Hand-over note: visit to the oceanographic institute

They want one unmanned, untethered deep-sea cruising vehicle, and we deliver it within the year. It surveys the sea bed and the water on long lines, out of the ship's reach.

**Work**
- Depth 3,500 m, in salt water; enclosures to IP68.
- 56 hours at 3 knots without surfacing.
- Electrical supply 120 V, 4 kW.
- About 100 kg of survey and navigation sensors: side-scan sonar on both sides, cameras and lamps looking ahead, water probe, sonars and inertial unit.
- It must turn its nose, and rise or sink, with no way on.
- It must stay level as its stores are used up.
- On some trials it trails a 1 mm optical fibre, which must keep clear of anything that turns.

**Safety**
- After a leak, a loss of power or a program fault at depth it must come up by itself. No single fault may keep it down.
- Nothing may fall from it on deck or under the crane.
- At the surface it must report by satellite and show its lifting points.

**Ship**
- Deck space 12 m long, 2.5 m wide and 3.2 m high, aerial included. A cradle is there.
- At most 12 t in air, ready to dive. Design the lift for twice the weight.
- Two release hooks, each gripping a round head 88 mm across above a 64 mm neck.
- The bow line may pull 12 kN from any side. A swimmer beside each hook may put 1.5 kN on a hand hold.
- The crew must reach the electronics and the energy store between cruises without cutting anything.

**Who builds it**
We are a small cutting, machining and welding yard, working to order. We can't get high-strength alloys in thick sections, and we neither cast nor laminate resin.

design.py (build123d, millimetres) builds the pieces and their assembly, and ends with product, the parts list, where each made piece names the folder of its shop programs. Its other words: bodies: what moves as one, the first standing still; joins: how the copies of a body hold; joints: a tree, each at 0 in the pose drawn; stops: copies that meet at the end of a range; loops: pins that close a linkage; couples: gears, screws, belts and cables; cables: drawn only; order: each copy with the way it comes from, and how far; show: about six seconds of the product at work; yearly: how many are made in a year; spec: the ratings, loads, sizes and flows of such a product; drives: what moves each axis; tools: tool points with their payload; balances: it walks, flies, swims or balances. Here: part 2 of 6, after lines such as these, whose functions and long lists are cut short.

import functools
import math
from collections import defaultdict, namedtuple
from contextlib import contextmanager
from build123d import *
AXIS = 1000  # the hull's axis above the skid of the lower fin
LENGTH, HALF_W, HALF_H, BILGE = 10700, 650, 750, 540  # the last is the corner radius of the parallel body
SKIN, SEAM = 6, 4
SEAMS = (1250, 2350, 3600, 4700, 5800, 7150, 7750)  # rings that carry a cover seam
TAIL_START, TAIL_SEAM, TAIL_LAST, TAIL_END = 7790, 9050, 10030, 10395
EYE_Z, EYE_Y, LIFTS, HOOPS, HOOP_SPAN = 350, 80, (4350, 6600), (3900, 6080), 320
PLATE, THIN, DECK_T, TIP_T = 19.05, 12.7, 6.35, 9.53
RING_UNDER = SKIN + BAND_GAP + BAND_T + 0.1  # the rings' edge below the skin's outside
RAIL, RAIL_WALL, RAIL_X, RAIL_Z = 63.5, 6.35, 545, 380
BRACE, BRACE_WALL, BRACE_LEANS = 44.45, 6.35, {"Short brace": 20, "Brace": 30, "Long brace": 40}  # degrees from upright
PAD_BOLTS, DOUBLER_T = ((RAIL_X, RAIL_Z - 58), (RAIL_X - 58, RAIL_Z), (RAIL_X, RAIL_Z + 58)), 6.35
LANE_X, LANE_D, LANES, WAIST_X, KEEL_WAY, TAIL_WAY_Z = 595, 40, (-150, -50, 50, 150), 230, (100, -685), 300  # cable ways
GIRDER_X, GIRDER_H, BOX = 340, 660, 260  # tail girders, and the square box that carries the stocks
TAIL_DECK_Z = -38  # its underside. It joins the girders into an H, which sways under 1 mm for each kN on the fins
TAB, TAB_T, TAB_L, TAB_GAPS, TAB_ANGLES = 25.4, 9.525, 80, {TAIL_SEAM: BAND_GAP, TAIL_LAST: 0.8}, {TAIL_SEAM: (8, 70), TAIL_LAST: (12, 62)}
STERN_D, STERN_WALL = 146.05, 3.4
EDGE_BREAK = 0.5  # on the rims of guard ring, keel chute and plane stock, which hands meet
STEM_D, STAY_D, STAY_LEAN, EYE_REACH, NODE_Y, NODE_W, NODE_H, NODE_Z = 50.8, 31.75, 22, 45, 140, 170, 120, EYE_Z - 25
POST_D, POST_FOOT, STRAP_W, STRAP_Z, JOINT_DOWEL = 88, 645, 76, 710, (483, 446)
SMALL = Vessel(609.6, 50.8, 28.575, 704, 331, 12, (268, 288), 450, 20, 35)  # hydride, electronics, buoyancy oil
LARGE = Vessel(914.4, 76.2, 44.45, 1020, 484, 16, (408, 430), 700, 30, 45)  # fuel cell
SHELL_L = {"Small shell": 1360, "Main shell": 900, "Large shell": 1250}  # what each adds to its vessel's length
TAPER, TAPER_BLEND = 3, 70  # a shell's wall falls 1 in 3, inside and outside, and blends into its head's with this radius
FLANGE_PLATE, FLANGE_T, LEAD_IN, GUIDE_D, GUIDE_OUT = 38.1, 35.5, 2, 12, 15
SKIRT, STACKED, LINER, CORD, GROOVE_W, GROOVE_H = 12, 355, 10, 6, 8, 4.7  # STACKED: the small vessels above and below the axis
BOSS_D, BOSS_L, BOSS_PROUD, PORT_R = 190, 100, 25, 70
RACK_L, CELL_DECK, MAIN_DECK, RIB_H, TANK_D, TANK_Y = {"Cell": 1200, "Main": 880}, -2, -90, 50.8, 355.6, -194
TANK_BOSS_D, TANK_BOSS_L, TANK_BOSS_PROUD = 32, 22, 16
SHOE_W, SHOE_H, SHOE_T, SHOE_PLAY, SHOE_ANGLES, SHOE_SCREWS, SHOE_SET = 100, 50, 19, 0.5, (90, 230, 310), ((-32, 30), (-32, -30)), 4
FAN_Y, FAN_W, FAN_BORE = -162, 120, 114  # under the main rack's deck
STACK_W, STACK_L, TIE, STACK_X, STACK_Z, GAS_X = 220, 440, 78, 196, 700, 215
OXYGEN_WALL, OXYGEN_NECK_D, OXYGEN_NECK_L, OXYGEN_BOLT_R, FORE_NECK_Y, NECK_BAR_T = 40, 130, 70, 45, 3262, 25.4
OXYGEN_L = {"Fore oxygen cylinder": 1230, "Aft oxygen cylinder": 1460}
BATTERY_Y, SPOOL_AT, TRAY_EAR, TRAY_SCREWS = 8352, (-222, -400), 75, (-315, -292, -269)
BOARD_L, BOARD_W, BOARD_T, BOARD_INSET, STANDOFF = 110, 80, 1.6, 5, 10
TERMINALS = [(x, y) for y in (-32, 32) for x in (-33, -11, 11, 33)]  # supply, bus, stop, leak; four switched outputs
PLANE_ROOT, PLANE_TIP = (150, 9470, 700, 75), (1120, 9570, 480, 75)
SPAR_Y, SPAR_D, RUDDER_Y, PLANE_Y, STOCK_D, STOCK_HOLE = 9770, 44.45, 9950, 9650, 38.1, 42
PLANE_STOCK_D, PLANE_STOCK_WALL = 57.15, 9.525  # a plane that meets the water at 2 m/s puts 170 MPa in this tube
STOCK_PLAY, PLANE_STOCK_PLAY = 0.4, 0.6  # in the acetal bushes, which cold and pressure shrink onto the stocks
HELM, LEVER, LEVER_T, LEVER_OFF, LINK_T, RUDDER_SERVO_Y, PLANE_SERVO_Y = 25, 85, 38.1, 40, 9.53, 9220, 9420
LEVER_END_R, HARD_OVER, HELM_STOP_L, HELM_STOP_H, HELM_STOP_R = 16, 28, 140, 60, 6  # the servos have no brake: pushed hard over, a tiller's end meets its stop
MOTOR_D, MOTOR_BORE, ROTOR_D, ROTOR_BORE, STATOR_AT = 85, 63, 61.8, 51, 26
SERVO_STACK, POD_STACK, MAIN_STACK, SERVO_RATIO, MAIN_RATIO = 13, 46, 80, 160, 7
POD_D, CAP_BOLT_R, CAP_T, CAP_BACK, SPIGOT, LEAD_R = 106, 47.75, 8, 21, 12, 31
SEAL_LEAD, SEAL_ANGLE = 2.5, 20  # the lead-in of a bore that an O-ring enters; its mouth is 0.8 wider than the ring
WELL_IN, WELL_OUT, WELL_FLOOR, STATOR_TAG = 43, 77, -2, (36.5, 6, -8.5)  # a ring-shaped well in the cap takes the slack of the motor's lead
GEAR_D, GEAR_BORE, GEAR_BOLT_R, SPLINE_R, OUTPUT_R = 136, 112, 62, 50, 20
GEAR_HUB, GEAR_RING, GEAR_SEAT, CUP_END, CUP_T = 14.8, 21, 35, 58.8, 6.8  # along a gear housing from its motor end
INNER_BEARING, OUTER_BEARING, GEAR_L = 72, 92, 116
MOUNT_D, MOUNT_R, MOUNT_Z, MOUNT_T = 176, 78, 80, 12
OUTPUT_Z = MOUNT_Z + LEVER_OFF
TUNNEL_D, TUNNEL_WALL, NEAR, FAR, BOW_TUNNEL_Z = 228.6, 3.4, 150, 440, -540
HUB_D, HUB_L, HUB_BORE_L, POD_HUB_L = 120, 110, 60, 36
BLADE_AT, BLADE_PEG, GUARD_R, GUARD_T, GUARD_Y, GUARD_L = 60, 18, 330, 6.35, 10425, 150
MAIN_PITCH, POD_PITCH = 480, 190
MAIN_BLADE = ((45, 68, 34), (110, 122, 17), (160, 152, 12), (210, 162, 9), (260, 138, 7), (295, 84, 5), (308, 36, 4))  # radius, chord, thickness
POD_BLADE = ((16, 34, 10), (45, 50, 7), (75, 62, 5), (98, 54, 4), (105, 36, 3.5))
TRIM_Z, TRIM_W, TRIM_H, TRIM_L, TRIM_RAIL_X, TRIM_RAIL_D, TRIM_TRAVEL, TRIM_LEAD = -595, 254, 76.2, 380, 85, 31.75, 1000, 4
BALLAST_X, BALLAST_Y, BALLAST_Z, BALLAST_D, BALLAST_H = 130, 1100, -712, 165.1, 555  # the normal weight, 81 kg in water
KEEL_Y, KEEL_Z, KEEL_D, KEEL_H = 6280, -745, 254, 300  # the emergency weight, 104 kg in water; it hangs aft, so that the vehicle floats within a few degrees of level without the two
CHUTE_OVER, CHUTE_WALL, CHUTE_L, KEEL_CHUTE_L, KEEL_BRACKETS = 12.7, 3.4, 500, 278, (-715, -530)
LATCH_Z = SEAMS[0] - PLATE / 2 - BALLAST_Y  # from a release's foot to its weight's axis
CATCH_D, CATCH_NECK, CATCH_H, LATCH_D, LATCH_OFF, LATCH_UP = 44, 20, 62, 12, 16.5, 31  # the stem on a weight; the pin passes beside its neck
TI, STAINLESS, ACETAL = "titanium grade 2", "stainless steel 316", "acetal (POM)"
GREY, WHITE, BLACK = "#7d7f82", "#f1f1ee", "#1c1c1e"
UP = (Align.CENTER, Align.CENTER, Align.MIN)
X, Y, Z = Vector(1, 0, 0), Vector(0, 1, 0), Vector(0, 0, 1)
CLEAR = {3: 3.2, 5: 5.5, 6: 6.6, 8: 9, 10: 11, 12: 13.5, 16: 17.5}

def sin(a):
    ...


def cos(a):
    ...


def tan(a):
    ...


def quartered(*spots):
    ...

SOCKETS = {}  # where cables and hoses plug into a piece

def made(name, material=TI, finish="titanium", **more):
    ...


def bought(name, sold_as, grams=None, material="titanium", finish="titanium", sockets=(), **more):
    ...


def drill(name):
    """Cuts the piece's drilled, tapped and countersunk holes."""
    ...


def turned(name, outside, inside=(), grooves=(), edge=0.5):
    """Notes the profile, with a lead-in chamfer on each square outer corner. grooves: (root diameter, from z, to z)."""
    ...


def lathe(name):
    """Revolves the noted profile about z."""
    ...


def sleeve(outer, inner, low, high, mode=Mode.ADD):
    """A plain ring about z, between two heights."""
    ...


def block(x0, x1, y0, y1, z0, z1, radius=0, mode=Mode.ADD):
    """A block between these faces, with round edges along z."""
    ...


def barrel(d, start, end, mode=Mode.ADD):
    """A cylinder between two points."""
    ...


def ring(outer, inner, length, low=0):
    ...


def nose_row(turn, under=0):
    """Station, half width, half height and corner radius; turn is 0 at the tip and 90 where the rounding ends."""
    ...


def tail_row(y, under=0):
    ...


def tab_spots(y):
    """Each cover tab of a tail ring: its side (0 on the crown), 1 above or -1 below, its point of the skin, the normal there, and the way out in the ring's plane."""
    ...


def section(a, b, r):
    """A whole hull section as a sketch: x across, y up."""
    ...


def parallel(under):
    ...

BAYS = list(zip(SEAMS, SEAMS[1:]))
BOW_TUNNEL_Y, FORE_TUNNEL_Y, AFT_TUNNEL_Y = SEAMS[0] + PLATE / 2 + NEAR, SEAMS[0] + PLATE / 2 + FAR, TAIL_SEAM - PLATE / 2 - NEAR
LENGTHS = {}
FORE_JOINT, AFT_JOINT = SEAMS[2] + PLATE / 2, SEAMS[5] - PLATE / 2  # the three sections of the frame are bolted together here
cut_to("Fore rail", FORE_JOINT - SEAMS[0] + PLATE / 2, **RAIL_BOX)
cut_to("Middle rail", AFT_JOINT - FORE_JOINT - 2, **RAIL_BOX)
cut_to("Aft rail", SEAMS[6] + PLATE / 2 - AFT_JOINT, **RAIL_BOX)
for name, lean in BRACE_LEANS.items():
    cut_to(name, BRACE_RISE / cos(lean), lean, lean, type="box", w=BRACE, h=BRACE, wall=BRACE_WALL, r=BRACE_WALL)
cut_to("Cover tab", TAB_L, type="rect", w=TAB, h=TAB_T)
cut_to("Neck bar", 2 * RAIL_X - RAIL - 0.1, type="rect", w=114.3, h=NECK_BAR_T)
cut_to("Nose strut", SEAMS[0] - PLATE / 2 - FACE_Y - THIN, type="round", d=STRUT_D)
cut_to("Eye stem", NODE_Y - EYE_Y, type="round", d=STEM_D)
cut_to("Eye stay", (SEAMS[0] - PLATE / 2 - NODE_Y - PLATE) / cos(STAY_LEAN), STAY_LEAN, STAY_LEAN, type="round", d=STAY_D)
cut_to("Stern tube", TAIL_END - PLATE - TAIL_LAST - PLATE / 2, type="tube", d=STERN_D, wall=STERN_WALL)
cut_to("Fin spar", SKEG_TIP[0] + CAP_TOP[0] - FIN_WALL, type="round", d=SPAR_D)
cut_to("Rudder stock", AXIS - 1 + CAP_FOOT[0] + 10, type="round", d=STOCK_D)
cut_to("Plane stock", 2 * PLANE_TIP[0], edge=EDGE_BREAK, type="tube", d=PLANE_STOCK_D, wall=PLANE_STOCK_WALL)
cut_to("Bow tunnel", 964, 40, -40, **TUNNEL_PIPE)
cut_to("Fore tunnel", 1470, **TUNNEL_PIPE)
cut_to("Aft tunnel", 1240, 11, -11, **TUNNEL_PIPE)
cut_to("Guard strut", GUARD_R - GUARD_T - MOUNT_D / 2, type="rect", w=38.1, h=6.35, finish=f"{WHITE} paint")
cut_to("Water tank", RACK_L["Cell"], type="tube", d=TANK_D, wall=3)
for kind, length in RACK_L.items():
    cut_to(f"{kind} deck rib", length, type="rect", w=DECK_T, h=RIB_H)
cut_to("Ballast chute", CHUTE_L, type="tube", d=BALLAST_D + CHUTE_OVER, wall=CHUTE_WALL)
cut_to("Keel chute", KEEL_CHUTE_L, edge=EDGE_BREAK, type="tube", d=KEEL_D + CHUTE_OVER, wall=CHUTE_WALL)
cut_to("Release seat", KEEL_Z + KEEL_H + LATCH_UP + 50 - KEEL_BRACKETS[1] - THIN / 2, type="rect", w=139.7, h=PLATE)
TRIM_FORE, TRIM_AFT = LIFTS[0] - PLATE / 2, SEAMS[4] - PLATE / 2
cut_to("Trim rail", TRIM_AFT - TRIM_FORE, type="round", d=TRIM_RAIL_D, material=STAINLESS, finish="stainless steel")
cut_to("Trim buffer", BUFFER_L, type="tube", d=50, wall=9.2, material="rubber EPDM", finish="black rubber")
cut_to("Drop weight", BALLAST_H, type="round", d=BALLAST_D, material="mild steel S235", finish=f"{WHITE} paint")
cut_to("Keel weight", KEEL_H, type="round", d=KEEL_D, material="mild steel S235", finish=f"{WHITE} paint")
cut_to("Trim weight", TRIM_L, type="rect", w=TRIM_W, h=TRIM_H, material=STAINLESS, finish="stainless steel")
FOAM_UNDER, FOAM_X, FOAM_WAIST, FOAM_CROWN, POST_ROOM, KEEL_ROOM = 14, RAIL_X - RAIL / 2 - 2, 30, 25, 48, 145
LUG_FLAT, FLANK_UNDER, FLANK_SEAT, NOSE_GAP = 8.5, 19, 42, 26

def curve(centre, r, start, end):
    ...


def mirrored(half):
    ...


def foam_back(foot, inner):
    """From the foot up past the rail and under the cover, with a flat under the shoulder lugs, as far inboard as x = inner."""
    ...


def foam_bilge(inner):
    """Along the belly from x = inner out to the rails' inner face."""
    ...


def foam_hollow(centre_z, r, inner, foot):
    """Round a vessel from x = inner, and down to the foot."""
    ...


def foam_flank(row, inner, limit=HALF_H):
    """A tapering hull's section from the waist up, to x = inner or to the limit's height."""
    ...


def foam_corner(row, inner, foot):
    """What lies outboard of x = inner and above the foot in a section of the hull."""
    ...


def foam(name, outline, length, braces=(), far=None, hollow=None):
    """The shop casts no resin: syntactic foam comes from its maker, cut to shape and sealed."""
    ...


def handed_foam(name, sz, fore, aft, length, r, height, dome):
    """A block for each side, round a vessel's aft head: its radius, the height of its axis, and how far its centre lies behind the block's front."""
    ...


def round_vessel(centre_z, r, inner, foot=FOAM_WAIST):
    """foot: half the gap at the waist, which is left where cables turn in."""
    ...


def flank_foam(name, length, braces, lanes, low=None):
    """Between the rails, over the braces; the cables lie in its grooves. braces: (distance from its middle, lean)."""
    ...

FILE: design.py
def nose_foam(name, turn, under, reach, whole):
    """Slotted to slide on over the eye's node and stay, which lies so far out at its aft end."""
    half, top, foot = foam_flank(nose_row(turn, under), NOSE_GAP), NODE_Z + NODE_H / 2 + 5, NODE_Z - NODE_H / 2 - 5
    side = [(NOSE_GAP, top), (NODE_W / 2 + 5, top), (NODE_W / 2 + 5, EYE_Z + STAY_D / 2 + 3), (reach, EYE_Z + STAY_D / 2 + 3),
            (reach, EYE_Z - STAY_D / 2 - 3), (NODE_W / 2 + 5, EYE_Z - STAY_D / 2 - 3), (NODE_W / 2 + 5, foot), (NOSE_GAP, foot)]
    foam(name, (mirrored(half) if whole else [(NOSE_GAP, 0)]) + half + side, NOSE_FOAM_L)


def clear_bay(front, back):
    return back - front - PLATE - 1


SMALL_ROOM, LARGE_ROOM, LID_ROOM, BLADDER_ROOM, SHUT = SMALL.d / 2 + 5, LARGE.d / 2 + 5, 90, 226, 0.5
BOW_FOAM_L, TUNNEL_FOAM_L, CUSP_L, TAB_SLIDE = 300, 410, 800, 35
LONG_BRACKETS = (-105, 500)  # their heights on the fore tunnel
VEE = 236  # the middles of a V of braces lie this far either side of their bay's
NOSE_FOAM_L, TAIL_FOAM_L = (LENGTHS["Nose strut"].length - 1) / 2, clear_bay(SEAMS[6], TAIL_SEAM) / 3
nose_foam("Nose foam", 57, FOAM_UNDER + 6, 352, True)
nose_foam("Brow foam", 87, FLANK_UNDER + 1, 510, False)
foam("Bow foam", [*foam_back(-395, KEEL_ROOM), (KEEL_ROOM, -395)], BOW_FOAM_L)
foam("Bracket foam", [(x * (KEEL_ROOM - 1), z) for x, z in ((1, LONG_BRACKETS[0] + 7), (1, LONG_BRACKETS[1] - 7), (-1, LONG_BRACKETS[1] - 7), (-1, LONG_BRACKETS[0] + 7))], FAR - TUNNEL_D / 2 - 1)
foam("Tunnel foam", foam_bilge(KEEL_ROOM) + foam_back(0, KEEL_ROOM), TUNNEL_FOAM_L)
foam("Slot foam", [(x * (KEEL_ROOM - 0.1), z * (HALF_H - FOAM_UNDER - 2)) for x, z in ((1, -1), (1, 1), (-1, 1), (-1, -1))], 98)
foam("Cheek foam", [*foam_bilge(SMALL_ROOM), *foam_back(0, FOAM_CROWN), *foam_hollow(STACKED, SMALL_ROOM, FOAM_CROWN, STACKED)], clear_bay(*BAYS[0]) - BOW_FOAM_L - TUNNEL_FOAM_L)
foam("Cylinder foam", round_vessel(STACKED, SMALL_ROOM, FOAM_CROWN, SHUT), FORE_NECK_Y - SEAMS[1] - PLATE / 2 - 1)
foam("Sphere foam", round_vessel(STACKED, SMALL_ROOM, FOAM_CROWN, SHUT), SEAMS[2] - PLATE / 2 - FORE_NECK_Y - NECK_BAR_T - 1)
foam("Hydride foam", round_vessel(STACKED, SMALL_ROOM, FOAM_CROWN, SHUT), clear_bay(*BAYS[1]))
foam("Lid foam", foam_back(FOAM_WAIST, POST_ROOM) + foam_hollow(STACKED, SMALL_ROOM, POST_ROOM, 230) + [(385, 110), (385, FOAM_WAIST)], clear_bay(SEAMS[2], LIFTS[0]) - LID_ROOM - DOUBLER_T)
foam("Bilge foam", foam_corner(tail_row(TAIL_START, FOAM_UNDER), 320, 435), clear_bay(SEAMS[2], LIFTS[0]) - LID_ROOM)
foam("Collar foam", round_vessel(0, LARGE_ROOM, POST_ROOM), clear_bay(LIFTS[0], SEAMS[3]) - LID_ROOM - DOUBLER_T)
foam("Upper cell foam", round_vessel(0, LARGE_ROOM, FOAM_CROWN, SHUT), clear_bay(*BAYS[3]))
foam("Lower cell foam", round_vessel(0, LARGE_ROOM, KEEL_ROOM, SHUT), clear_bay(*BAYS[3]))
for name, sz, inner in (("upper dome foam", 1, POST_ROOM), ("lower dome foam", -1, KEEL_ROOM)):
    outline = [*foam_back(FOAM_WAIST, inner), (inner, FOAM_WAIST)]
    handed_foam(name, sz, outline, outline, clear_bay(SEAMS[4], LIFTS[1]), LARGE_ROOM, 0, SHELL_L["Large shell"] - (SEAMS[4] - SEAMS[3]) - PLATE)
foam("Bladder foam", round_vessel(STACKED, BLADDER_ROOM, POST_ROOM), clear_bay(LIFTS[1], SEAMS[5]) - LID_ROOM)
foam("Quarter foam", round_vessel(STACKED, SMALL_ROOM, POST_ROOM), clear_bay(LIFTS[1], SEAMS[5]) - LID_ROOM)
foam("Oxygen foam", round_vessel(STACKED, SMALL_ROOM, FOAM_CROWN, SHUT), clear_bay(*BAYS[5]))
CUSP = curve((0, STACKED), SMALL.d / 2 + LINER + 1, -89.5, -20)  # between two stacked vessels, with room for a liner to pass
for name, length in (("Bow cusp foam", 340), ("Fore cusp foam", CUSP_L), ("Cusp foam", clear_bay(*BAYS[5]))):
    half = CUSP + [(SMALL_ROOM - 1, CUSP[-1][1])]
    foam(name, half + mirrored(half), length)
GIRDER_ROOM, OVER_DECK, UNDER_DECK = GIRDER_X - THIN / 2 - 1, TAIL_DECK_Z + DECK_T + 0.1, TAIL_DECK_Z - 0.1
foam("Tail cusp foam", [*CUSP, (GIRDER_ROOM, CUSP[-1][1]), (GIRDER_ROOM, OVER_DECK), (CUSP[0][0], OVER_DECK), CUSP[0]], CUSP_L)
half = curve((0, -STACKED), SMALL.d / 2 + LINER + 1, 76, 20)
foam("Lower cusp foam", [*half, (GIRDER_ROOM, half[-1][1]), (GIRDER_ROOM, UNDER_DECK), (half[0][0], UNDER_DECK), half[0]], CUSP_L)
LONG_BRACE_Y, LAST_BRACE_Y = (SEAMS[4] + LIFTS[1]) / 2, LIFTS[1] + 240
FLANKS = []  # name, front, the stations of the braces that it is screwed to, and whether the starboard one lies upside down
for number, (front, back, brace, stations, lanes, low) in enumerate((
        (*BAYS[0], "Brace", (), LANES[:2], None), (*BAYS[1], "Brace", (), LANES[:2], None), (LIFTS[0], SEAMS[3], "Short brace", [(LIFTS[0] + SEAMS[3]) / 2], LANES, -205),
        (*BAYS[3], "Brace", (), LANES, -205), (SEAMS[4], LONG_BRACE_Y + 100, "Long brace", [LONG_BRACE_Y], LANES, None),
        (LIFTS[1], SEAMS[5] - LID_ROOM, "Brace", [LAST_BRACE_Y], (), None), (*BAYS[5], "Brace", [sum(BAYS[5]) / 2], (), None)), 1):
    middle, length = (front + back) / 2, clear_bay(front, back) - 13
    grooves = [(middle - y, sense * BRACE_LEANS[brace]) for y in stations for sense in (1, -1)] or [(sense * VEE, sense * BRACE_LEANS[brace]) for sense in (1, -1)]
    flank_foam(f"Flank foam {number}", length, grooves, lanes, low)
    FLANKS.append((f"Flank foam {number}", middle - length / 2, stations or [middle - VEE, middle + VEE], bool(stations) and not low))
TAIL_FOAM_X = GIRDER_X + THIN / 2 + 1
TAIL_FOAM_ROWS = [tail_row(SEAMS[6] + PLATE / 2 + k * TAIL_FOAM_L, FLANK_UNDER) for k in range(4)]
for number, inner in ((1, FOAM_CROWN), (2, 250)):
    fore, aft = ([*foam_flank(row, inner), *foam_hollow(STACKED, SMALL_ROOM, inner, STACKED), (TAIL_FOAM_X, STACKED)] for row in TAIL_FOAM_ROWS[number - 1 : number + 1])
    foam(f"Tail foam {number}", aft + mirrored(aft), TAIL_FOAM_L, far=fore + mirrored(fore))
fore, aft = ([*mirrored(foam_flank(row, TAIL_FOAM_X, 375)), *foam_flank(row, TUNNEL_D / 2 + 3), (TUNNEL_D / 2 + 3, STACKED + 5), (TAIL_FOAM_X, STACKED + 5), (TAIL_FOAM_X, -375)] for row in TAIL_FOAM_ROWS[2:])
handed_foam("tail foam", 1, fore, aft, TAIL_FOAM_L, SMALL_ROOM, STACKED, AFT_JOINT + OXYGEN_NECK_L + OXYGEN_L["Aft oxygen cylinder"] - SMALL.d / 2 + TAB_SLIDE - TAIL_FOAM_ROWS[2][0])
for name, low, high in (("Girder foam", OVER_DECK, 165), ("Lower girder foam", -270, UNDER_DECK)):
    foam(name, [(KEEL_ROOM, low), (GIRDER_ROOM, low), (GIRDER_ROOM, high), (KEEL_ROOM, high), (KEEL_ROOM, low)], 290)
STERN_FOAM_L = 450  # to port only, against the normal weight's heel; it leaves room to lift the rudder's servo out
fore, aft = (foam_corner(tail_row(TAIL_SEAM + PLATE / 2 + k * STERN_FOAM_L, FLANK_UNDER), MOUNT_D / 2 + 4, STACKED + 5) for k in range(2))
foam("Upper stern foam", aft, STERN_FOAM_L, far=fore)
foam("Lower stern foam", fore, STERN_FOAM_L, far=aft)


# ================================================================ plates, cut flat and lying on z = 0
def plate(name, outline, thickness):
    with BuildPart() as part:
        extrude(outline, thickness, dir=Z)
        drill(name)
    return part.part


def frame_ring(name, openings, windows=()):
    """openings: (x, z, diameter); windows: (z, width, height) on the centre line."""
    with BuildSketch() as outline:
        add(parallel(RING_UNDER))
        with Locations(*quartered((RAIL_X, RAIL_Z))):
            RectangleRounded(RAIL + 0.3, RAIL + 0.3, RAIL_WALL, mode=Mode.SUBTRACT)
        with Locations(*[(side * LANE_X, z) for side in (1, -1) for z in LANES]):
            Circle(LANE_D / 2, mode=Mode.SUBTRACT)
        for x, z, d in openings:
            with Locations((x, z)):
                Circle(d / 2, mode=Mode.SUBTRACT)
        for z, width, height in windows:
            with Locations((0, z)):
                RectangleRounded(width, height, 12, mode=Mode.SUBTRACT)
    return plate(name, outline.sketch, PLATE)


def twin(d):
    return [(0, STACKED, d), (0, -STACKED, d), *[(side * x, 0, size) for side in (1, -1) for x, size in ((WAIST_X, 60), (420, 190))]]


TRIM_WINDOW = (TRIM_Z, TRIM_W + 16, TRIM_H + 14)
LIFT_OPENING = LARGE.flange_d + 10


@made("Bulkhead")
def make_bulkhead():
    return frame_ring("Bulkhead", [(0, 270, 290), (0, -270, 130), (420, 0, 150), (-420, 0, 150)])


@made("Saddle ring")
def make_saddle_ring():
    return frame_ring("Saddle ring", twin(SMALL.d + 2 * LINER + 0.6))


@made("Last saddle ring")
def make_last_saddle_ring():
    return frame_ring("Last saddle ring", twin(SMALL.d + 2 * LINER + 0.6))


@made("Fore joint ring")
def make_fore_joint_ring():
    return frame_ring("Fore joint ring", twin(SMALL.d + 16))


@made("Aft joint ring")
def make_aft_joint_ring():
    return frame_ring("Aft joint ring", twin(SMALL.d + 16))


@made("Fore lift ring")
def make_fore_lift_ring():
    return frame_ring("Fore lift ring", [(0, 0, LIFT_OPENING)], [TRIM_WINDOW])


@made("Crown doubler")
def make_crown_doubler():
    """Welded to each face of the fore lift ring, which carries three quarters of the vehicle."""
    with BuildSketch() as outline:
        add(parallel(RING_UNDER + 6))
        with Locations((0, 230)):
            Rectangle(2 * RAIL_X - RAIL - 16, HALF_H, align=(Align.CENTER, Align.MIN), mode=Mode.INTERSECT)
        with Locations((0, POST_FOOT - 0.1)):
            Rectangle(POST_D - 1.8, HALF_H, align=(Align.CENTER, Align.MIN), mode=Mode.SUBTRACT)
        Circle(LIFT_OPENING / 2, mode=Mode.SUBTRACT)
    return plate("Crown doubler", outline.sketch, DOUBLER_T)


@made("Aft lift ring")
def make_aft_lift_ring():
    return frame_ring("Aft lift ring", [(0, 0, LIFT_OPENING)])


@made("Cell flange ring")
def make_cell_flange_ring():
    return frame_ring("Cell flange ring", [(0, 0, LARGE.d + 18)], [TRIM_WINDOW])


@made("Cell saddle ring")
def make_cell_saddle_ring():
    return frame_ring("Cell saddle ring", [(0, 0, LARGE.d + 2 * LINER + 0.6)])


def tail_ring(name, y, openings):
    """Notched for the cover tabs."""
    with BuildSketch() as outline:
        add(section(*tail_row(y + PLATE / 2, SKIN + 2)[1:]))
        for _, _, point, normal, out in tab_spots(y):
            floor = point - normal * (SKIN + 11) - out * (PLATE / 2 + SKIN + 11) * normal.Y / math.hypot(normal.X, normal.Z)
            with Locations(Location((floor.X, floor.Z), math.degrees(math.atan2(out.Z, out.X)))):
                Rectangle(40, TAB + 0.06, align=(Align.MIN, Align.CENTER), mode=Mode.SUBTRACT)
        for x, z, d in openings:
            with Locations((x, z)):
                Circle(d / 2, mode=Mode.SUBTRACT)
    return plate(name, outline.sketch, PLATE)


@made("Tail ring")
def make_tail_ring():
    return tail_ring("Tail ring", TAIL_SEAM, [(0, 0, 200), (0, 290, 250), (0, -290, 250), (WAIST_X, TAIL_WAY_Z, 110), (-WAIST_X, TAIL_WAY_Z, 110)])


@made("Stern ring")
def make_stern_ring():
    return tail_ring("Stern ring", TAIL_LAST, [(0, 0, STERN_D - 24)])


@made("Rail pad")
def make_rail_pad():
    with BuildSketch() as outline:
        Polygon((460, 296), (606, 296), (596, 398), (560, 470), (460, 470), align=None)
        with Locations((RAIL_X, RAIL_Z)):
            RectangleRounded(RAIL + 0.3, RAIL + 0.3, RAIL_WALL, mode=Mode.SUBTRACT)
    return plate("Rail pad", outline.sketch, PLATE)


GIRDER_L, BOX_L = TAIL_SEAM - SEAMS[6] - PLATE, TAIL_LAST - TAIL_SEAM - PLATE


@made("Tail girder")
def make_tail_girder():
    """The deck is welded to the chord between its two rows of windows."""
    with BuildSketch() as outline:
        Rectangle(GIRDER_L, GIRDER_H)
        for low, high in ((100 - GIRDER_H / 2, TAIL_DECK_Z - 20), (TAIL_DECK_Z + DECK_T + 20, GIRDER_H / 2 - 100)):
            with Locations((0, (low + high) / 2)), GridLocations(TAIL_FOAM_L, 0, 3, 1):
                RectangleRounded(330, high - low, 70, mode=Mode.SUBTRACT)
    return plate("Tail girder", outline.sketch, THIN)


@made("Tail deck")
def make_tail_deck():
    """The web between the girders, with ways for the aft tunnel and the battery's cable. y runs aft from the last saddle ring."""
    start = SEAMS[6] + PLATE / 2
    with BuildSketch() as outline:
        Rectangle(2 * GIRDER_X - THIN - 0.2, GIRDER_L, align=(Align.CENTER, Align.MIN))
        with Locations((0, 460)), GridLocations(320, 290, 2, 3):
            Circle(110, mode=Mode.SUBTRACT)
        for x, y, d in ((0, AFT_TUNNEL_Y, TUNNEL_D + 4), (180, 8710, 70)):
            with Locations((x, y - start)):
                Circle(d / 2, mode=Mode.SUBTRACT)
    return plate("Tail deck", outline.sketch, DECK_T)


def box_plate(name, width, servo_y, windows):
    """x runs aft from the tail ring."""
    start = TAIL_SEAM + PLATE / 2
    with BuildSketch() as outline:
        Rectangle(BOX_L, width, align=(Align.MIN, Align.CENTER))
        for y, d in ((servo_y, GEAR_D + 1), *windows):
            with Locations((y - start, 0)):
                Circle(d / 2, mode=Mode.SUBTRACT)
    return plate(name, outline.sketch, THIN)


@made("Box lid")
def make_box_lid():
    return box_plate("Box lid", BOX, RUDDER_SERVO_Y, [(9520, 150)])


@made("Box side")
def make_box_side():
    return box_plate("Box side", BOX - 2 * THIN, PLANE_SERVO_Y, [(9190, 150), (9870, 150)])


def disc(name, outer, inner, thickness):
    with BuildSketch() as outline:
        Circle(outer / 2)
        if inner:
            Circle(inner / 2, mode=Mode.SUBTRACT)
    return plate(name, outline.sketch, thickness)


@made("Stern plate")
def make_stern_plate():
    return disc("Stern plate", MOUNT_D, GEAR_D + 1, PLATE)


@made("Guard hub", finish=f"{WHITE} paint")
def make_guard_hub():
    return disc("Guard hub", MOUNT_D, 82, PLATE)


def tube_bracket(name, reach, tube=TUNNEL_D, width=280):
    """Its foot is welded to a ring at x = -reach."""
    with BuildSketch() as outline:
        Circle(width / 2)
        Rectangle(reach, width, align=(Align.MAX, Align.CENTER))
        Circle(tube / 2 + 0.15, mode=Mode.SUBTRACT)
        if reach > NEAR:
            with Locations((-reach / 2 - 60, 0)):
                Circle(100, mode=Mode.SUBTRACT)
    return plate(name, outline.sketch, THIN)


@made("Short bracket")
def make_short_bracket():
    return tube_bracket("Short bracket", NEAR)


@made("Long bracket")
def make_long_bracket():
    return tube_bracket("Long bracket", FAR)


@made("Chute bracket")
def make_chute_bracket():
    return tube_bracket("Chute bracket", LATCH_Z, BALLAST_D + CHUTE_OVER, 220)


@made("Keel bracket")
def make_keel_bracket():
    """From the keel chute, at the origin, to the aft lift ring."""
    with BuildSketch() as outline:
        with Locations((0, LIFTS[1] - PLATE / 2 - KEEL_Y)):
            Rectangle(220, 220, align=(Align.CENTER, Align.MAX))
        Circle((KEEL_D + CHUTE_OVER) / 2 + 0.1, mode=Mode.SUBTRACT)
    return plate("Keel bracket", outline.sketch, THIN)


@made("Instrument plate")
def make_instrument_plate():
    """The eye's stays pass through its window, and don't touch it."""
    with BuildSketch() as outline:
        with Locations((0, 95)):
            RectangleRounded(660, 1020, 130)
        with Locations((0, NODE_Z)):
            RectangleRounded(400, NODE_H + 12, 20, mode=Mode.SUBTRACT)
        with Locations((0, 190)):
            RectangleRounded(140, 220, 40, mode=Mode.SUBTRACT)
    return plate("Instrument plate", outline.sketch, THIN)


@made("Eye node")
def make_eye_node():
    with BuildSketch() as outline:
        RectangleRounded(NODE_W, NODE_H, 25)
    return plate("Eye node", outline.sketch, PLATE)


def hoop_strap(name, length):
    """From a lift post at the origin forward to the next ring."""
    with BuildSketch() as outline:
        Rectangle(STRAP_W, length, align=(Align.CENTER, Align.MAX))
        Circle(POST_D / 2 + 0.2, mode=Mode.SUBTRACT)
    return plate(name, outline.sketch, PLATE)


for name, post, ring_y in (("Hoop strap", LIFTS[0], SEAMS[2]), ("Aft hoop strap", LIFTS[1], SEAMS[4])):
    made(name)(functools.partial(hoop_strap, name, post - ring_y - PLATE / 2))


@made("Neck plate")
def make_neck_plate():
    """A cross over the aft joint ring's opening; it holds the oxygen cylinder behind it and the bladder before it."""
    with BuildSketch() as outline:
        for turn in (45, -45):
            SlotCenterToCenter(2 * SMALL.bolt_r, 70, rotation=turn)
        Circle(OXYGEN_NECK_D / 2 + 10)
    return plate("Neck plate", outline.sketch, PLATE)


@made("Battery tray")
def make_battery_tray():
    """Upright behind the main vessel, with an ear screwed to the foot of each tail girder: it comes out for the vessel's liner."""
    with BuildSketch() as outline:
        RectangleRounded(490, 380, 30)
        with Locations((0, STACKED - GIRDER_H / 2)):
            Rectangle(2 * GIRDER_X - THIN - 0.2, TRAY_EAR, align=(Align.CENTER, Align.MIN))
        RectangleRounded(320, 230, 60, mode=Mode.SUBTRACT)
    return plate("Battery tray", outline.sketch, THIN)


@made("Trim end plate")
def make_trim_end_plate():
    with BuildSketch() as outline:
        RectangleRounded(370, 110, 15)
    return plate("Trim end plate", outline.sketch, PLATE)


HOOPED = {"Guard ring": (GUARD_R - GUARD_T, GUARD_T, GUARD_L), "Small liner": (SMALL.d / 2 + 0.2, LINER, PLATE), "Large liner": (LARGE.d / 2 + 0.2, LINER, PLATE)}  # inner radius, thickness, width


def hooped(name, edge=0):
    """Rolled from a strip, with the butt on +x. edge: the chamfer on its rims."""
    r, thick, width = HOOPED[name]
    with BuildPart() as part:
        sleeve(2 * (r + thick), 2 * r, 0, width)
        if edge:
            chamfer(part.edges().filter_by(GeomType.CIRCLE), edge)
        block(r - 1, r + thick + 1, -0.25, 0.25, -1, width + 1, mode=Mode.SUBTRACT)
    return part.part


made("Guard ring", finish=f"{WHITE} paint")(lambda: hooped("Guard ring", EDGE_BREAK))
made("Small liner", "rubber NBR", "black rubber")(lambda: hooped("Small liner"))
made("Large liner", "rubber NBR", "black rubber")(lambda: hooped("Large liner"))

POST_SLOT_W, POST_SLOT_L = PLATE + 0.3, HALF_H - POST_FOOT + 1
turned("Lift post", [(POST_D, 0), (POST_D, 235), (50, 260)], grooves=[(64, 140, 205)], edge=1)


@made("Lift post")
def make_lift_post():
    """Forked over its ring and welded; the ship's release hook grips under the head."""
    with BuildPart() as post:
        lathe("Lift post")
        with BuildSketch(Plane.YZ):
            SlotOverall(2 * POST_SLOT_L, POST_SLOT_W, rotation=90)
        extrude(amount=50, both=True, mode=Mode.SUBTRACT)
    return post.part


# ================================================================ pressure vessels and racks
def bowl(r):
    """A head's wall from the pole to the rim, in steps of 3 degrees for the spinning mandrel"""
    return [(r * sin(turn), -r * cos(turn)) for turn in range(0, 91, 3)] + [(r, SKIRT)]


def head_r(size):
    """A head's wall stands on the middle of the shell's."""
    return (size.d - size.wall + size.head) / 2


def head(name, size, on_shell=False):
    """On a flange it ends in a skirt. On a shell it ends short of its equator, where the shell's tapered end takes over."""
    with BuildPart() as part:
        with BuildSketch(Plane.XZ):
            Polygon(*bowl(head_r(size)), *bowl(head_r(size) - size.head)[::-1], align=None)
            if on_shell:
                with Locations((0, -size.butt)):
                    Rectangle(size.d, size.d, align=Align.MIN, mode=Mode.SUBTRACT)
        revolve(axis=Axis.Z)
        drill(name)
    return part.part


def shell_wall(name, size):
    """A shell's section, from the flange's butt: the pipe, the taper past the rack's shoes, and a rim of the head's sphere, so that the weld joins equal walls."""
    outer, inner, centre = size.d / 2, inside(size) / 2, SHELL_L[name] + SKIRT
    start, end = centre - size.taper, centre + size.butt
    with BuildSketch() as wall:
        with Locations((0, centre)):
            Circle(head_r(size))
            Circle(head_r(size) - size.head, mode=Mode.SUBTRACT)
            Rectangle(size.d, size.d, align=Align.MIN, mode=Mode.INTERSECT)
        Polygon((inner, 0), (outer, 0), (outer, start), ((outer + inner) / 2, start + TAPER * size.wall / 2), (inner, start), align=None)
        Rectangle(size.d, end, align=Align.MIN, mode=Mode.INTERSECT)
        fillet(wall.vertices().filter_by_position(Axis.Y, centre, end - 1), TAPER_BLEND)
    return wall.sketch


def vessel_shell(name, size):
    wall = Plane.XZ * shell_wall(name, size)
    with BuildPart() as part:
        revolve(wall, axis=Axis.Z)
    return part.part


def body_flange(name, size):
    """The sealing face is up; the chamfer leads the rack's shoes in."""
    with BuildPart() as part:
        sleeve(size.flange_d, inside(size), 0, FLANGE_T)
        chamfer(part.edges().group_by(Axis.Z)[-1].sort_by(SortBy.RADIUS)[0], LEAD_IN)
        drill(name)
    return part.part


def lid_flange(name, size):
    """Its lip carries the rack. The sealing face is up, with two O-ring grooves; the sea shuts it metal to metal, which leaves no gap to extrude into."""
    with BuildPart() as part:
        sleeve(size.flange_d, size.lip_d, 0, FLANGE_T)
        for r in size.grooves:
            sleeve(2 * r + GROOVE_W, 2 * r - GROOVE_W, FLANGE_T - GROOVE_H, FLANGE_T, Mode.SUBTRACT)
        drill(name)
    return part.part


def inside(size):
    return size.d - 2 * size.wall


def rack_disc(name, size, window, fan=False):
    """window: its height above the axis, width and height."""
    with BuildSketch() as outline:
        Circle(inside(size) / 2 - 3)
        with Locations((0, window[0])):
            RectangleRounded(*window[1:], 60, mode=Mode.SUBTRACT)
        if fan:
            with Locations((0, FAN_Y)):
                Circle(FAN_BORE / 2, mode=Mode.SUBTRACT)
    return plate(name, outline.sketch, DECK_T)


def deck(kind, width):
    with BuildSketch() as outline:
        Rectangle(width, RACK_L[kind], align=(Align.CENTER, Align.MAX))
    return plate(f"{kind} deck", outline.sketch, DECK_T)


@made("Rack shoe", ACETAL, f"{WHITE} plastic")
def make_rack_shoe():
    """Three carry the far end of a rack in its shell's bore. The crest lies at the origin, toward +x."""
    r = inside(SMALL) / 2 - SHOE_PLAY
    with BuildSketch() as outline:
        Rectangle(SHOE_H, SHOE_W, align=(Align.MAX, Align.CENTER))
        with Locations((-r, 0)):
            Circle(r, mode=Mode.INTERSECT)
    return plate("Rack shoe", outline.sketch, SHOE_T)


def turning(name):
    with BuildPart() as part:
        lathe(name)
        for width, r, low, high in KEYWAYS.get(name, ()):
            with BuildSketch(Plane.YZ.offset(r)):
                with Locations((0, (low + high) / 2)):
                    SlotOverall(high - low, width, rotation=90)
            extrude(amount=width, mode=Mode.SUBTRACT)
        drill(name)
    return part.part


KEYWAYS = {}  # on +x: width, radius of the floor, from z, to z
VESSELS = {"Small": SMALL, "Large": LARGE}
for name, size in (("Small shell", SMALL), ("Main shell", SMALL), ("Large shell", LARGE)):
    made(name)(functools.partial(vessel_shell, name, size))
made("Sphere head")(functools.partial(head, "Sphere head", SMALL))
for kind, size in VESSELS.items():
    made(f"{kind} head")(functools.partial(head, f"{kind} head", size, on_shell=True))
    made(f"{kind} lid head")(functools.partial(head, f"{kind} lid head", size))
    made(f"{kind} flange")(functools.partial(body_flange, f"{kind} flange", size))
    made(f"{kind} lid flange")(functools.partial(lid_flange, f"{kind} lid flange", size))
for name in ("Buoyancy boss", "Hydride boss", "Main boss", "Fuel cell boss"):
    turned(name, [(BOSS_D - 0.4, 0), (BOSS_D - 0.4, BOSS_L)], edge=1)
    made(name)(functools.partial(turning, name))
turned("Tank boss", [(TANK_BOSS_D - 0.2, 0), (TANK_BOSS_D - 0.2, TANK_BOSS_L)])
made("Tank boss")(functools.partial(turning, "Tank boss"))

STEEL = dict(material=STAINLESS, finish="stainless steel")
ALLOY = dict(material="aluminium 6061-T6", finish="aluminium")


@made("Cell rack disc")
def make_cell_rack_disc():
    """Its lower half closes the water tank."""
    return rack_disc("Cell rack disc", LARGE, (170, 440, 250))


@made("Cell deck")
def make_cell_deck():
    return deck("Cell", 740)


@made("Main rack disc")
def make_main_rack_disc():
    return rack_disc("Main rack disc", SMALL, (70, 340, 220), fan=True)


@made("Main deck")
def make_main_deck():
    return deck("Main", 455)


@made("Pump plate", **STEEL)
def make_pump_plate():
    return rack_disc("Pump plate", SMALL, (90, 280, 180))


@made("Canister plate", **STEEL)
def make_canister_plate():
    return disc("Canister plate", inside(SMALL) - 6, 0, THIN)


@made("Stack end plate", **STEEL)
def make_stack_end_plate():
    with BuildSketch() as outline:
        RectangleRounded(STACK_W, STACK_W, 10)
    return plate("Stack end plate", outline.sketch, PLATE)


BOARD_HOLES = quartered((BOARD_L / 2 - BOARD_INSET, BOARD_W / 2 - BOARD_INSET))
SOCKETS["Guard board"] = [((x, y, BOARD_T), Z) for x, y in TERMINALS]


@made("Guard board", "FR4", "green")
def make_guard_board():
    """Local controller: RS-485, a leak input and four 24 V outputs, three of them behind the stop loop's relay; a separate watchdog cuts all four. Only like pin-outs share a kind of plug."""
    with BuildPart() as board:
        with BuildSketch():
            Rectangle(BOARD_L, BOARD_W)
            with Locations(*BOARD_HOLES):
                Circle(CLEAR[3] / 2, mode=Mode.SUBTRACT)
        extrude(amount=BOARD_T)
    return board.part

# ================================================================ drives: z runs from the motor's cap toward the output
def front_bearing(stack):
    return STATOR_AT + stack + 8


def seal_mouth(d):
    return [(round(d + 2 * SEAL_LEAD * tan(SEAL_ANGLE), 2), 0), (d, SEAL_LEAD)]


def motor_bore(stack, *front):
    """Seats for the cap's spigot, the bonded stator and the 6003 front bearing."""
    at = front_bearing(stack)
    return [*seal_mouth(MOTOR_D + 0.05), (MOTOR_D + 0.05, STATOR_AT + stack), (82.6, STATOR_AT + stack), (82.6, at), (34.99, at), (34.99, at + 10), (28, at + 10), *front]


def rotor_shaft(stack, *end):
    """Journals for two 6003 bearings, and the seat of the bonded rotor."""
    at, seat = front_bearing(stack), ROTOR_BORE - 0.03
    return [(17.01, 1), (17.01, SPIGOT), (22, SPIGOT), (22, STATOR_AT - 2), (seat, STATOR_AT - 2), (seat, at - 6), (56, at - 6), (56, at - 3), (22, at - 3), (22, at), (17.01, at), *end]


def gear_face(stack):
    """Where a motor housing's flange meets its gear housing."""
    return front_bearing(stack) + 3


POD_L = front_bearing(POD_STACK) + 20
POD_HUB_AT = POD_L + 3
turned("Motor cap", [(84, -CAP_BACK), (84, -CAP_T), (POD_D, -CAP_T), (POD_D, 0), (MOTOR_D, 0), (MOTOR_D, SPIGOT)],
       [(0, -CAP_BACK), (0, -2), (28, -2), (28, SPIGOT - 10.3), (35.03, SPIGOT - 10.3), (35.03, SPIGOT)], [(81, 4, 7.15)])  # its bearing's seat is a slip fit, with 0.3 of room behind
turned("Pod housing", [(POD_D, 0), (POD_D, POD_L - 20), (48, POD_L)], motor_bore(POD_STACK, (28, POD_L - 7), (30, POD_L - 7), (30, POD_L)), edge=0.3)
turned("Pod shaft", rotor_shaft(POD_STACK, (17.01, POD_HUB_AT), (15.97, POD_HUB_AT), (15.97, POD_HUB_AT + POD_HUB_L)))
for kind, stack in (("Servo", SERVO_STACK), ("Thruster", MAIN_STACK)):
    face = gear_face(stack)
    turned(f"{kind} motor housing", [(POD_D, 0), (POD_D, face - 10), (GEAR_D, face - 10), (GEAR_D, face), (GEAR_BORE - 0.05, face), (GEAR_BORE - 0.05, face + 10)],
           motor_bore(stack, (28, face + 10)), [(108, face + 3, face + 6.15)], 0.3)
    turned(f"{kind} motor shaft", rotor_shaft(stack, (17.01, face + GEAR_HUB), (13.98, face + GEAR_HUB), (13.98, face + GEAR_SEAT - 0.2)))
    KEYWAYS[f"{kind} motor shaft"] = [(5, 4, face + GEAR_HUB + 2, face + GEAR_HUB + 18)]

turned("Gear housing", [(GEAR_D, 0), (GEAR_D, MOUNT_Z), (MOUNT_D, MOUNT_Z), (MOUNT_D, MOUNT_Z + MOUNT_T), (80, MOUNT_Z + MOUNT_T), (80, GEAR_L)],
       [*seal_mouth(GEAR_BORE), (GEAR_BORE, GEAR_RING), (110.03, GEAR_RING), (110.03, GEAR_SEAT), (84, GEAR_SEAT), (84, INNER_BEARING), (51.99, INNER_BEARING), (51.99, INNER_BEARING + 15),
        (44, INNER_BEARING + 15), (44, OUTER_BEARING), (51.99, OUTER_BEARING), (51.99, GEAR_L)])
SLEEVE_AT = OUTER_BEARING + 15
JOURNAL = [(32, INNER_BEARING), (25.01, INNER_BEARING), (25.01, SLEEVE_AT), (24.98, SLEEVE_AT + 1)]  # two 6205 bearings
turned("Bearing spacer", [(32, INNER_BEARING + 15), (32, OUTER_BEARING)], [(25.1, INNER_BEARING + 15), (25.1, OUTER_BEARING)], edge=0.3)
turned("Seal sleeve", [(32, SLEEVE_AT), (32, SLEEVE_AT + 1.5), (35, SLEEVE_AT + 3), (35, OUTPUT_Z)], [(25.02, SLEEVE_AT), (25.02, OUTPUT_Z)])
turned("Servo output shaft", [(25.98, CUP_END - 5), (25.98, CUP_END), (52, CUP_END), (52, INNER_BEARING - 4), (32, INNER_BEARING - 4), *JOURNAL, (24.98, OUTPUT_Z + LEVER_T - 0.3)])
turned("Propeller shaft", [(24.98, 41), (24.98, 65), (32, 65), *JOURNAL, (24.98, OUTPUT_Z + HUB_BORE_L - 0.3)])
KEYWAYS["Servo output shaft"] = [(8, 8.5, OUTPUT_Z + 1, OUTPUT_Z + LEVER_T + 5)]
KEYWAYS["Propeller shaft"] = [(8, 8.5, 43, 63), (8, 8.5, OUTPUT_Z + 10, OUTPUT_Z + 50)]
turned("End washer", [(38, 0), (38, 5)], [(CLEAR[10], 0), (CLEAR[10], 5)])
turned("Propeller hub", [(HUB_D, 0), (HUB_D, HUB_L)], [(25.02, 0), (25.02, HUB_BORE_L), (60, HUB_BORE_L), (60, HUB_L)], edge=1)
HUB_Y = TAIL_END + LEVER_OFF
turned("Spinner", [(59.9, -20), (59.9, 0), (HUB_D, 0), (HUB_D, 12), (24, LENGTH - HUB_Y - HUB_L, 260)])
Stock = namedtuple("Stock", "name d y end bush seat play tiller hub collar link")  # seat: the bush's diameter in the wall; hub: that of tiller and collar
STOCKS = {"rudder": Stock("Rudder stock", STOCK_D, RUDDER_Y, AXIS - 1, "Stock bush", 50, STOCK_PLAY, "Tiller", 70, "Angle sensor collar", "Rudder link"),
          "planes": Stock("Plane stock", PLANE_STOCK_D, PLANE_Y, PLANE_TIP[0], "Plane bush", 70, PLANE_STOCK_PLAY, "Plane tiller", 90, "Plane sensor collar", "Plane link")}
for stock in STOCKS.values():
    d, top = stock.seat, LEVER_OFF - 0.2
    turned(stock.bush, [(d, -THIN), (d, 0), (d + 40, 0), (d + 40, 10), (d + 2, 10), (d + 2, top)], [(stock.d + stock.play, -THIN), (stock.d + stock.play, top)])
turned("Pintle bush", [(56, -4), (56, 0), (46.1, 0), (46.1, TIP_T)], [(STOCK_D + 0.3, -4), (STOCK_D + 0.3, TIP_T)])
turned("Rail bush", [(40.1, 0), (40.1, 40)], [(TRIM_RAIL_D + 0.25, 0), (TRIM_RAIL_D + 0.25, 40)])
turned("Screw bush", [(22.1, -PLATE), (22.1, 0), (32, 0), (32, 4)], [(14.2, -PLATE), (14.2, 4)])
turned("Weight stem", [(CATCH_D, 0), (CATCH_D, LATCH_UP + 16), (22, CATCH_H)], grooves=[(CATCH_NECK, LATCH_UP - LATCH_D / 2 - 3, LATCH_UP + LATCH_D / 2)])


@made("Motor cap")
def make_motor_cap():
    with BuildPart() as cap:
        lathe("Motor cap")
        sleeve(WELL_OUT, WELL_IN, WELL_FLOOR, SPIGOT, Mode.SUBTRACT)
        drill("Motor cap")
    return cap.part


for name in ("Pod housing", "Servo motor housing", "Thruster motor housing", "Gear housing"):
    made(name)(functools.partial(turning, name))
for name in ("Pod shaft", "Servo motor shaft", "Thruster motor shaft", "Servo output shaft", "Propeller shaft", "Bearing spacer", "Seal sleeve", "End washer", "Weight stem"):
    made(name, **STEEL)(functools.partial(turning, name))
for name in ("Spinner", "Stock bush", "Plane bush", "Pintle bush", "Rail bush", "Screw bush"):
    made(name, ACETAL, f"{WHITE} plastic")(functools.partial(turning, name))

HUB_KEYWAY = (8, 15.8)  # width, and depth from the axis


def broach(length):
    block(0, HUB_KEYWAY[1], -HUB_KEYWAY[0] / 2, HUB_KEYWAY[0] / 2, 0, length, mode=Mode.SUBTRACT)


@made("Propeller hub", **STEEL)
def make_propeller_hub():
    with BuildPart() as hub:
        lathe("Propeller hub")
        broach(HUB_BORE_L)
        drill("Propeller hub")
    return hub.part


def chord_plane(r, pitch):
    """Across a blade at radius r, with its x along the helix."""
    slope = math.degrees(math.atan2(pitch, 2 * math.pi * r))
    return Plane((r, 0, 0), x_dir=(0, cos(slope), sin(slope)), z_dir=X)


def lens(chord, thick):
    """A section that works both ways, with edges 2 thick."""
    c = chord / 2
    return Wire([Edge.make_three_point_arc((-c, 1), (0, thick / 2), (c, 1)), Edge.make_line((c, 1), (c, -1)),
                 Edge.make_three_point_arc((c, -1), (0, -thick / 2), (-c, -1)), Edge.make_line((-c, -1), (-c, 1))])


def vane(rows, pitch):
    return Solid.make_loft([chord_plane(r, pitch) * lens(chord, thick) for r, chord, thick in rows])


@made("Propeller blade", **STEEL)
def make_propeller_blade():
    with BuildPart() as part:
        add(vane(MAIN_BLADE, MAIN_PITCH))
        Cylinder(HUB_D / 2, HUB_L, mode=Mode.SUBTRACT)
        barrel(BLADE_PEG - 0.4, (HUB_D / 2 - BLADE_PEG, 0, 0), (HUB_D / 2 + 2, 0, 0))
    return part.part


@made("Tunnel propeller", "ASA", f"{BLACK} plastic")
def make_tunnel_propeller():
    with BuildPart() as part:
        Cylinder(20, POD_HUB_L, align=UP)
        with PolarLocations(0, 4, 45), Locations((0, 0, POD_HUB_L / 2)):
            add(vane(POD_BLADE, POD_PITCH))
        drill("Tunnel propeller")
    return part.part


SPIDER_GAP = 0.35
SPIDER_R, SPIDER_ARMS = TUNNEL_D / 2 - TUNNEL_WALL - SPIDER_GAP, (90, 210, 330)


@made("Spider")
def make_spider():
    with BuildSketch() as outline:
        Circle(60)
        for turn in SPIDER_ARMS:
            Rectangle(SPIDER_R + 5, 14, rotation=turn, align=(Align.MIN, Align.CENTER))
        Circle(SPIDER_R, mode=Mode.INTERSECT)
        fillet([v for v in outline.vertices() if abs(math.hypot(v.X, v.Y) - 60) < 0.01 and abs(v.Y) > 1], 8)
        Circle(42.2, mode=Mode.SUBTRACT)
    return plate("Spider", outline.sketch, THIN)


@made("Clamp ring", **STEEL)
def make_clamp_ring():
    return disc("Clamp ring", 52, 26, 3.04)


def lever(hub_d):
    """Its arm runs along -x."""
    lean = math.degrees(math.asin((hub_d / 2 - LEVER_END_R) / LEVER))
    big, small = (-hub_d / 2 * sin(lean), hub_d / 2 * cos(lean)), (-LEVER - LEVER_END_R * sin(lean), LEVER_END_R * cos(lean))
    with BuildSketch(mode=Mode.PRIVATE) as outline:
        with BuildLine():
            ThreePointArc(big, (hub_d / 2, 0), (big[0], -big[1]))
            ThreePointArc(small, (-LEVER - LEVER_END_R, 0), (small[0], -small[1]))
            for side in (1, -1):
                Line((big[0], side * big[1]), (small[0], side * small[1]))
        make_face()
    return outline.sketch


@made("Crank")
def make_crank():
    with BuildPart() as crank:
        extrude(lever(56), LEVER_T, dir=Z)
        drill("Crank")
        broach(LEVER_T)
    return crank.part


def tiller(stock):
    return plate(stock.tiller, lever(stock.hub), LEVER_T)


for stock in STOCKS.values():
    made(stock.tiller)(functools.partial(tiller, stock))


@made("Helm stop")
def make_helm_stop():
    """It stands on the box at y = 0, and the tiller swings between its horns."""
    with BuildSketch() as outline:
        Rectangle(HELM_STOP_L, HELM_STOP_H, align=(Align.CENTER, Align.MIN))
        with Locations((0, LEVER_OFF - HELM_STOP_R)):
            RectangleRounded(2 * (LEVER * sin(HARD_OVER) + LEVER_END_R), HELM_STOP_H, HELM_STOP_R, align=(Align.CENTER, Align.MIN), mode=Mode.SUBTRACT)
    return plate("Helm stop", outline.sketch, THIN)


def link(name, span):
    with BuildSketch() as outline:
        SlotCenterToCenter(span, 32)
    return plate(name, outline.sketch, LINK_T)


@made("Rudder link", "phosphor bronze", "bronze")
def make_rudder_link():
    return link("Rudder link", RUDDER_Y - RUDDER_SERVO_Y)


@made("Plane link", "phosphor bronze", "bronze")
def make_plane_link():
    return link("Plane link", PLANE_Y - PLANE_SERVO_Y)


# ================================================================ bought drive parts
def male(d, pitch, start, end):
    return [{"male": True, "d": d, "pitch": pitch, "from": [0, 0, start], "to": [0, 0, end]}]


def stator(stack):
    with BuildPart() as part:
        sleeve(MOTOR_D, MOTOR_BORE, 0, stack)
        sleeve(80.6, 65.6, -5.5, stack + 5.5)
        x, y, z = STATOR_TAG
        block(x - 3, x + 3, -y, y, z - 3, -5)
    return part.part


for kind, stack, torque in (("Servo", SERVO_STACK, 1.4), ("Pod", POD_STACK, 4.8), ("Thruster", MAIN_STACK, 8.4)):
    sold_as = f"frameless brushless motor 85 x {stack}, {torque} N m, 120 V winding, with Hall sensors"
    bought(f"{kind} stator", sold_as, round(77 + 19.6 * stack), "laminated silicon steel", "copper", [(STATOR_TAG, Y)])(functools.partial(stator, stack))
    bought(f"{kind} rotor", sold_as, round(7.1 * (stack + 4)), "steel ring with neodymium magnets", "nickel")(functools.partial(ring, ROTOR_D, ROTOR_BORE, stack + 4, -2))

STRAIN_WAVE = "strain wave reducer set with keyed hub, size 32, 160 to 1, 137 N m"
PLANETARY = "planetary reducer for building in, 7 to 1, 90 N m"


def keyed_bore(d, width, depth, low, high):
    sleeve(d, 0, low, high, Mode.SUBTRACT)
    block(0, depth, -width / 2, width / 2, low, high, mode=Mode.SUBTRACT)


@bought("Circular spline", STRAIN_WAVE, 445, "cast iron", "grey steel")
def make_circular_spline():
    with BuildPart() as part:
        sleeve(110, 81.44, GEAR_RING, GEAR_SEAT)
        chamfer(part.edges().filter_by(GeomType.CIRCLE).group_by(SortBy.RADIUS)[-1], 1)
        drill("Circular spline")
    return part.part


@bought("Flexspline", STRAIN_WAVE, 178, "alloy steel", "bright steel")
def make_flexspline():
    with BuildPart() as cup:
        with BuildSketch(Plane.XZ):
            Polygon((13, CUP_END), (26, CUP_END), (26, CUP_END - 0.5), (36.5, CUP_END - 0.5), (39.9, CUP_END - 4), (39.9, GEAR_SEAT + 1), (40.35, GEAR_SEAT), (40.35, GEAR_RING),
                    (38.9, GEAR_RING), (38.9, CUP_END - 4.4), (36, CUP_END - 1.5), (26, CUP_END - 1.5), (26, CUP_END - CUP_T), (13, CUP_END - CUP_T), align=None)
        revolve(axis=Axis.Z)
        drill("Flexspline")
    return cup.part


@bought("Wave generator", STRAIN_WAVE, 267, "bearing steel", "bright steel")
def make_wave_generator():
    with BuildPart() as plug:
        sleeve(77.2, 0, GEAR_RING + 0.3, GEAR_SEAT)
        sleeve(71.2, 62.1, GEAR_RING, GEAR_RING + 4, Mode.SUBTRACT)
        sleeve(31.4, 0, GEAR_HUB, GEAR_SEAT)
        keyed_bore(14, 5, 9.3, GEAR_HUB, GEAR_SEAT)
    return plug.part


@bought("Planetary case", PLANETARY, 1350, "alloy steel", "grey steel")
def make_planetary_case():
    with BuildPart() as case:
        sleeve(110, 32, GEAR_RING, GEAR_SEAT)
        sleeve(82, 32, GEAR_SEAT, 38)
        sleeve(82, 45.6, 38, 63)
        drill("Planetary case")
    return case.part


@bought("Planetary sun", PLANETARY, 110, "alloy steel", "bright steel")
def make_planetary_sun():
    with BuildPart() as sun:
        sleeve(31.4, 0, GEAR_HUB, 37.7)
        keyed_bore(14, 5, 9.3, GEAR_HUB, GEAR_SEAT + 0.5)
    return sun.part


@bought("Planetary carrier", PLANETARY, 240, "alloy steel", "bright steel")
def make_planetary_carrier():
    with BuildPart() as carrier:
        sleeve(45, 0, 38.3, 65)
        keyed_bore(25, *HUB_KEYWAY, 40, 65)
    return carrier.part


@bought("Grommet", "rubber cable bush for a 14 hole and 10 cable", material="rubber NBR", finish="black rubber")
def make_grommet():
    with BuildPart() as bush:
        sleeve(13.9, 10.5, -5, 0)
        sleeve(22, 10.5, 0, 2)
    return bush.part


@bought("Lane grommet", "rubber cable bush for a 40 hole in 19 plate, 24 bore", material="rubber NBR", finish="black rubber")
def make_lane_grommet():
    with BuildPart() as bush:
        sleeve(LANE_D - 0.1, 24, -PLATE, 0)
        sleeve(48, 24, 0, 3)
    return bush.part


@bought("Link pin", "shoulder screw ISO7379 12 x 10, M10, A4", threads=male(10, 1.5, -10, -26), **STEEL)
def make_link_pin():
    with BuildPart() as pin:
        sleeve(10, 0, -26, -10)
        sleeve(11.97, 0, -10, 0)
        sleeve(18, 0, 0, 9)
        with BuildSketch(Plane.XY.offset(9)):
            RegularPolygon(3, 6, major_radius=False)
        extrude(amount=-5, mode=Mode.SUBTRACT)
    return pin.part


LEAD_SCREW = "lead screw Tr20 x 4, stainless, with machined ends and bronze flange nut"
TRIM_MOTOR = "oil-filled brushless gear motor 120 V 100 W, 150 rpm, 6 N m, hollow output, with Hall sensors"
SCREW_L, SCREW_END = TRIM_AFT - TRIM_FORE - 5, 30  # a millimetre of end play


def flatted(d, low, high, mode=Mode.ADD):
    add(Solid.make_cylinder(d / 2, high - low, Plane((0, 0, low))) - Solid.make_box(d, d, high - low, Plane((d / 2 - 1.5, -d / 2, low))), mode=mode)


@bought("Lead screw", LEAD_SCREW, 3000, **STEEL)
def make_lead_screw():
    with BuildPart() as part:
        sleeve(14, 0, -18, 0)
        sleeve(20, 0, 0, SCREW_L)
        flatted(14, SCREW_L, SCREW_L + SCREW_END)
    return part.part


@bought("Lead nut", LEAD_SCREW, 420, "phosphor bronze", "bronze")
def make_lead_nut():
    with BuildPart() as part:
        sleeve(33.9, 20.1, -32, 0)
        sleeve(62, 20.1, 0, 12)
        drill("Lead nut")
    return part.part


@bought("Trim motor output", TRIM_MOTOR, 150, **STEEL)
def make_trim_motor_output():
    with BuildPart() as part:
        sleeve(26, 0, -PLATE, 20)
        flatted(14.04, -PLATE, SCREW_END - PLATE + 1, Mode.SUBTRACT)
    return part.part


ANGLE_SENSOR = "potted magnetic angle sensor, 14 bit, 24 V, with a collar for its shaft"
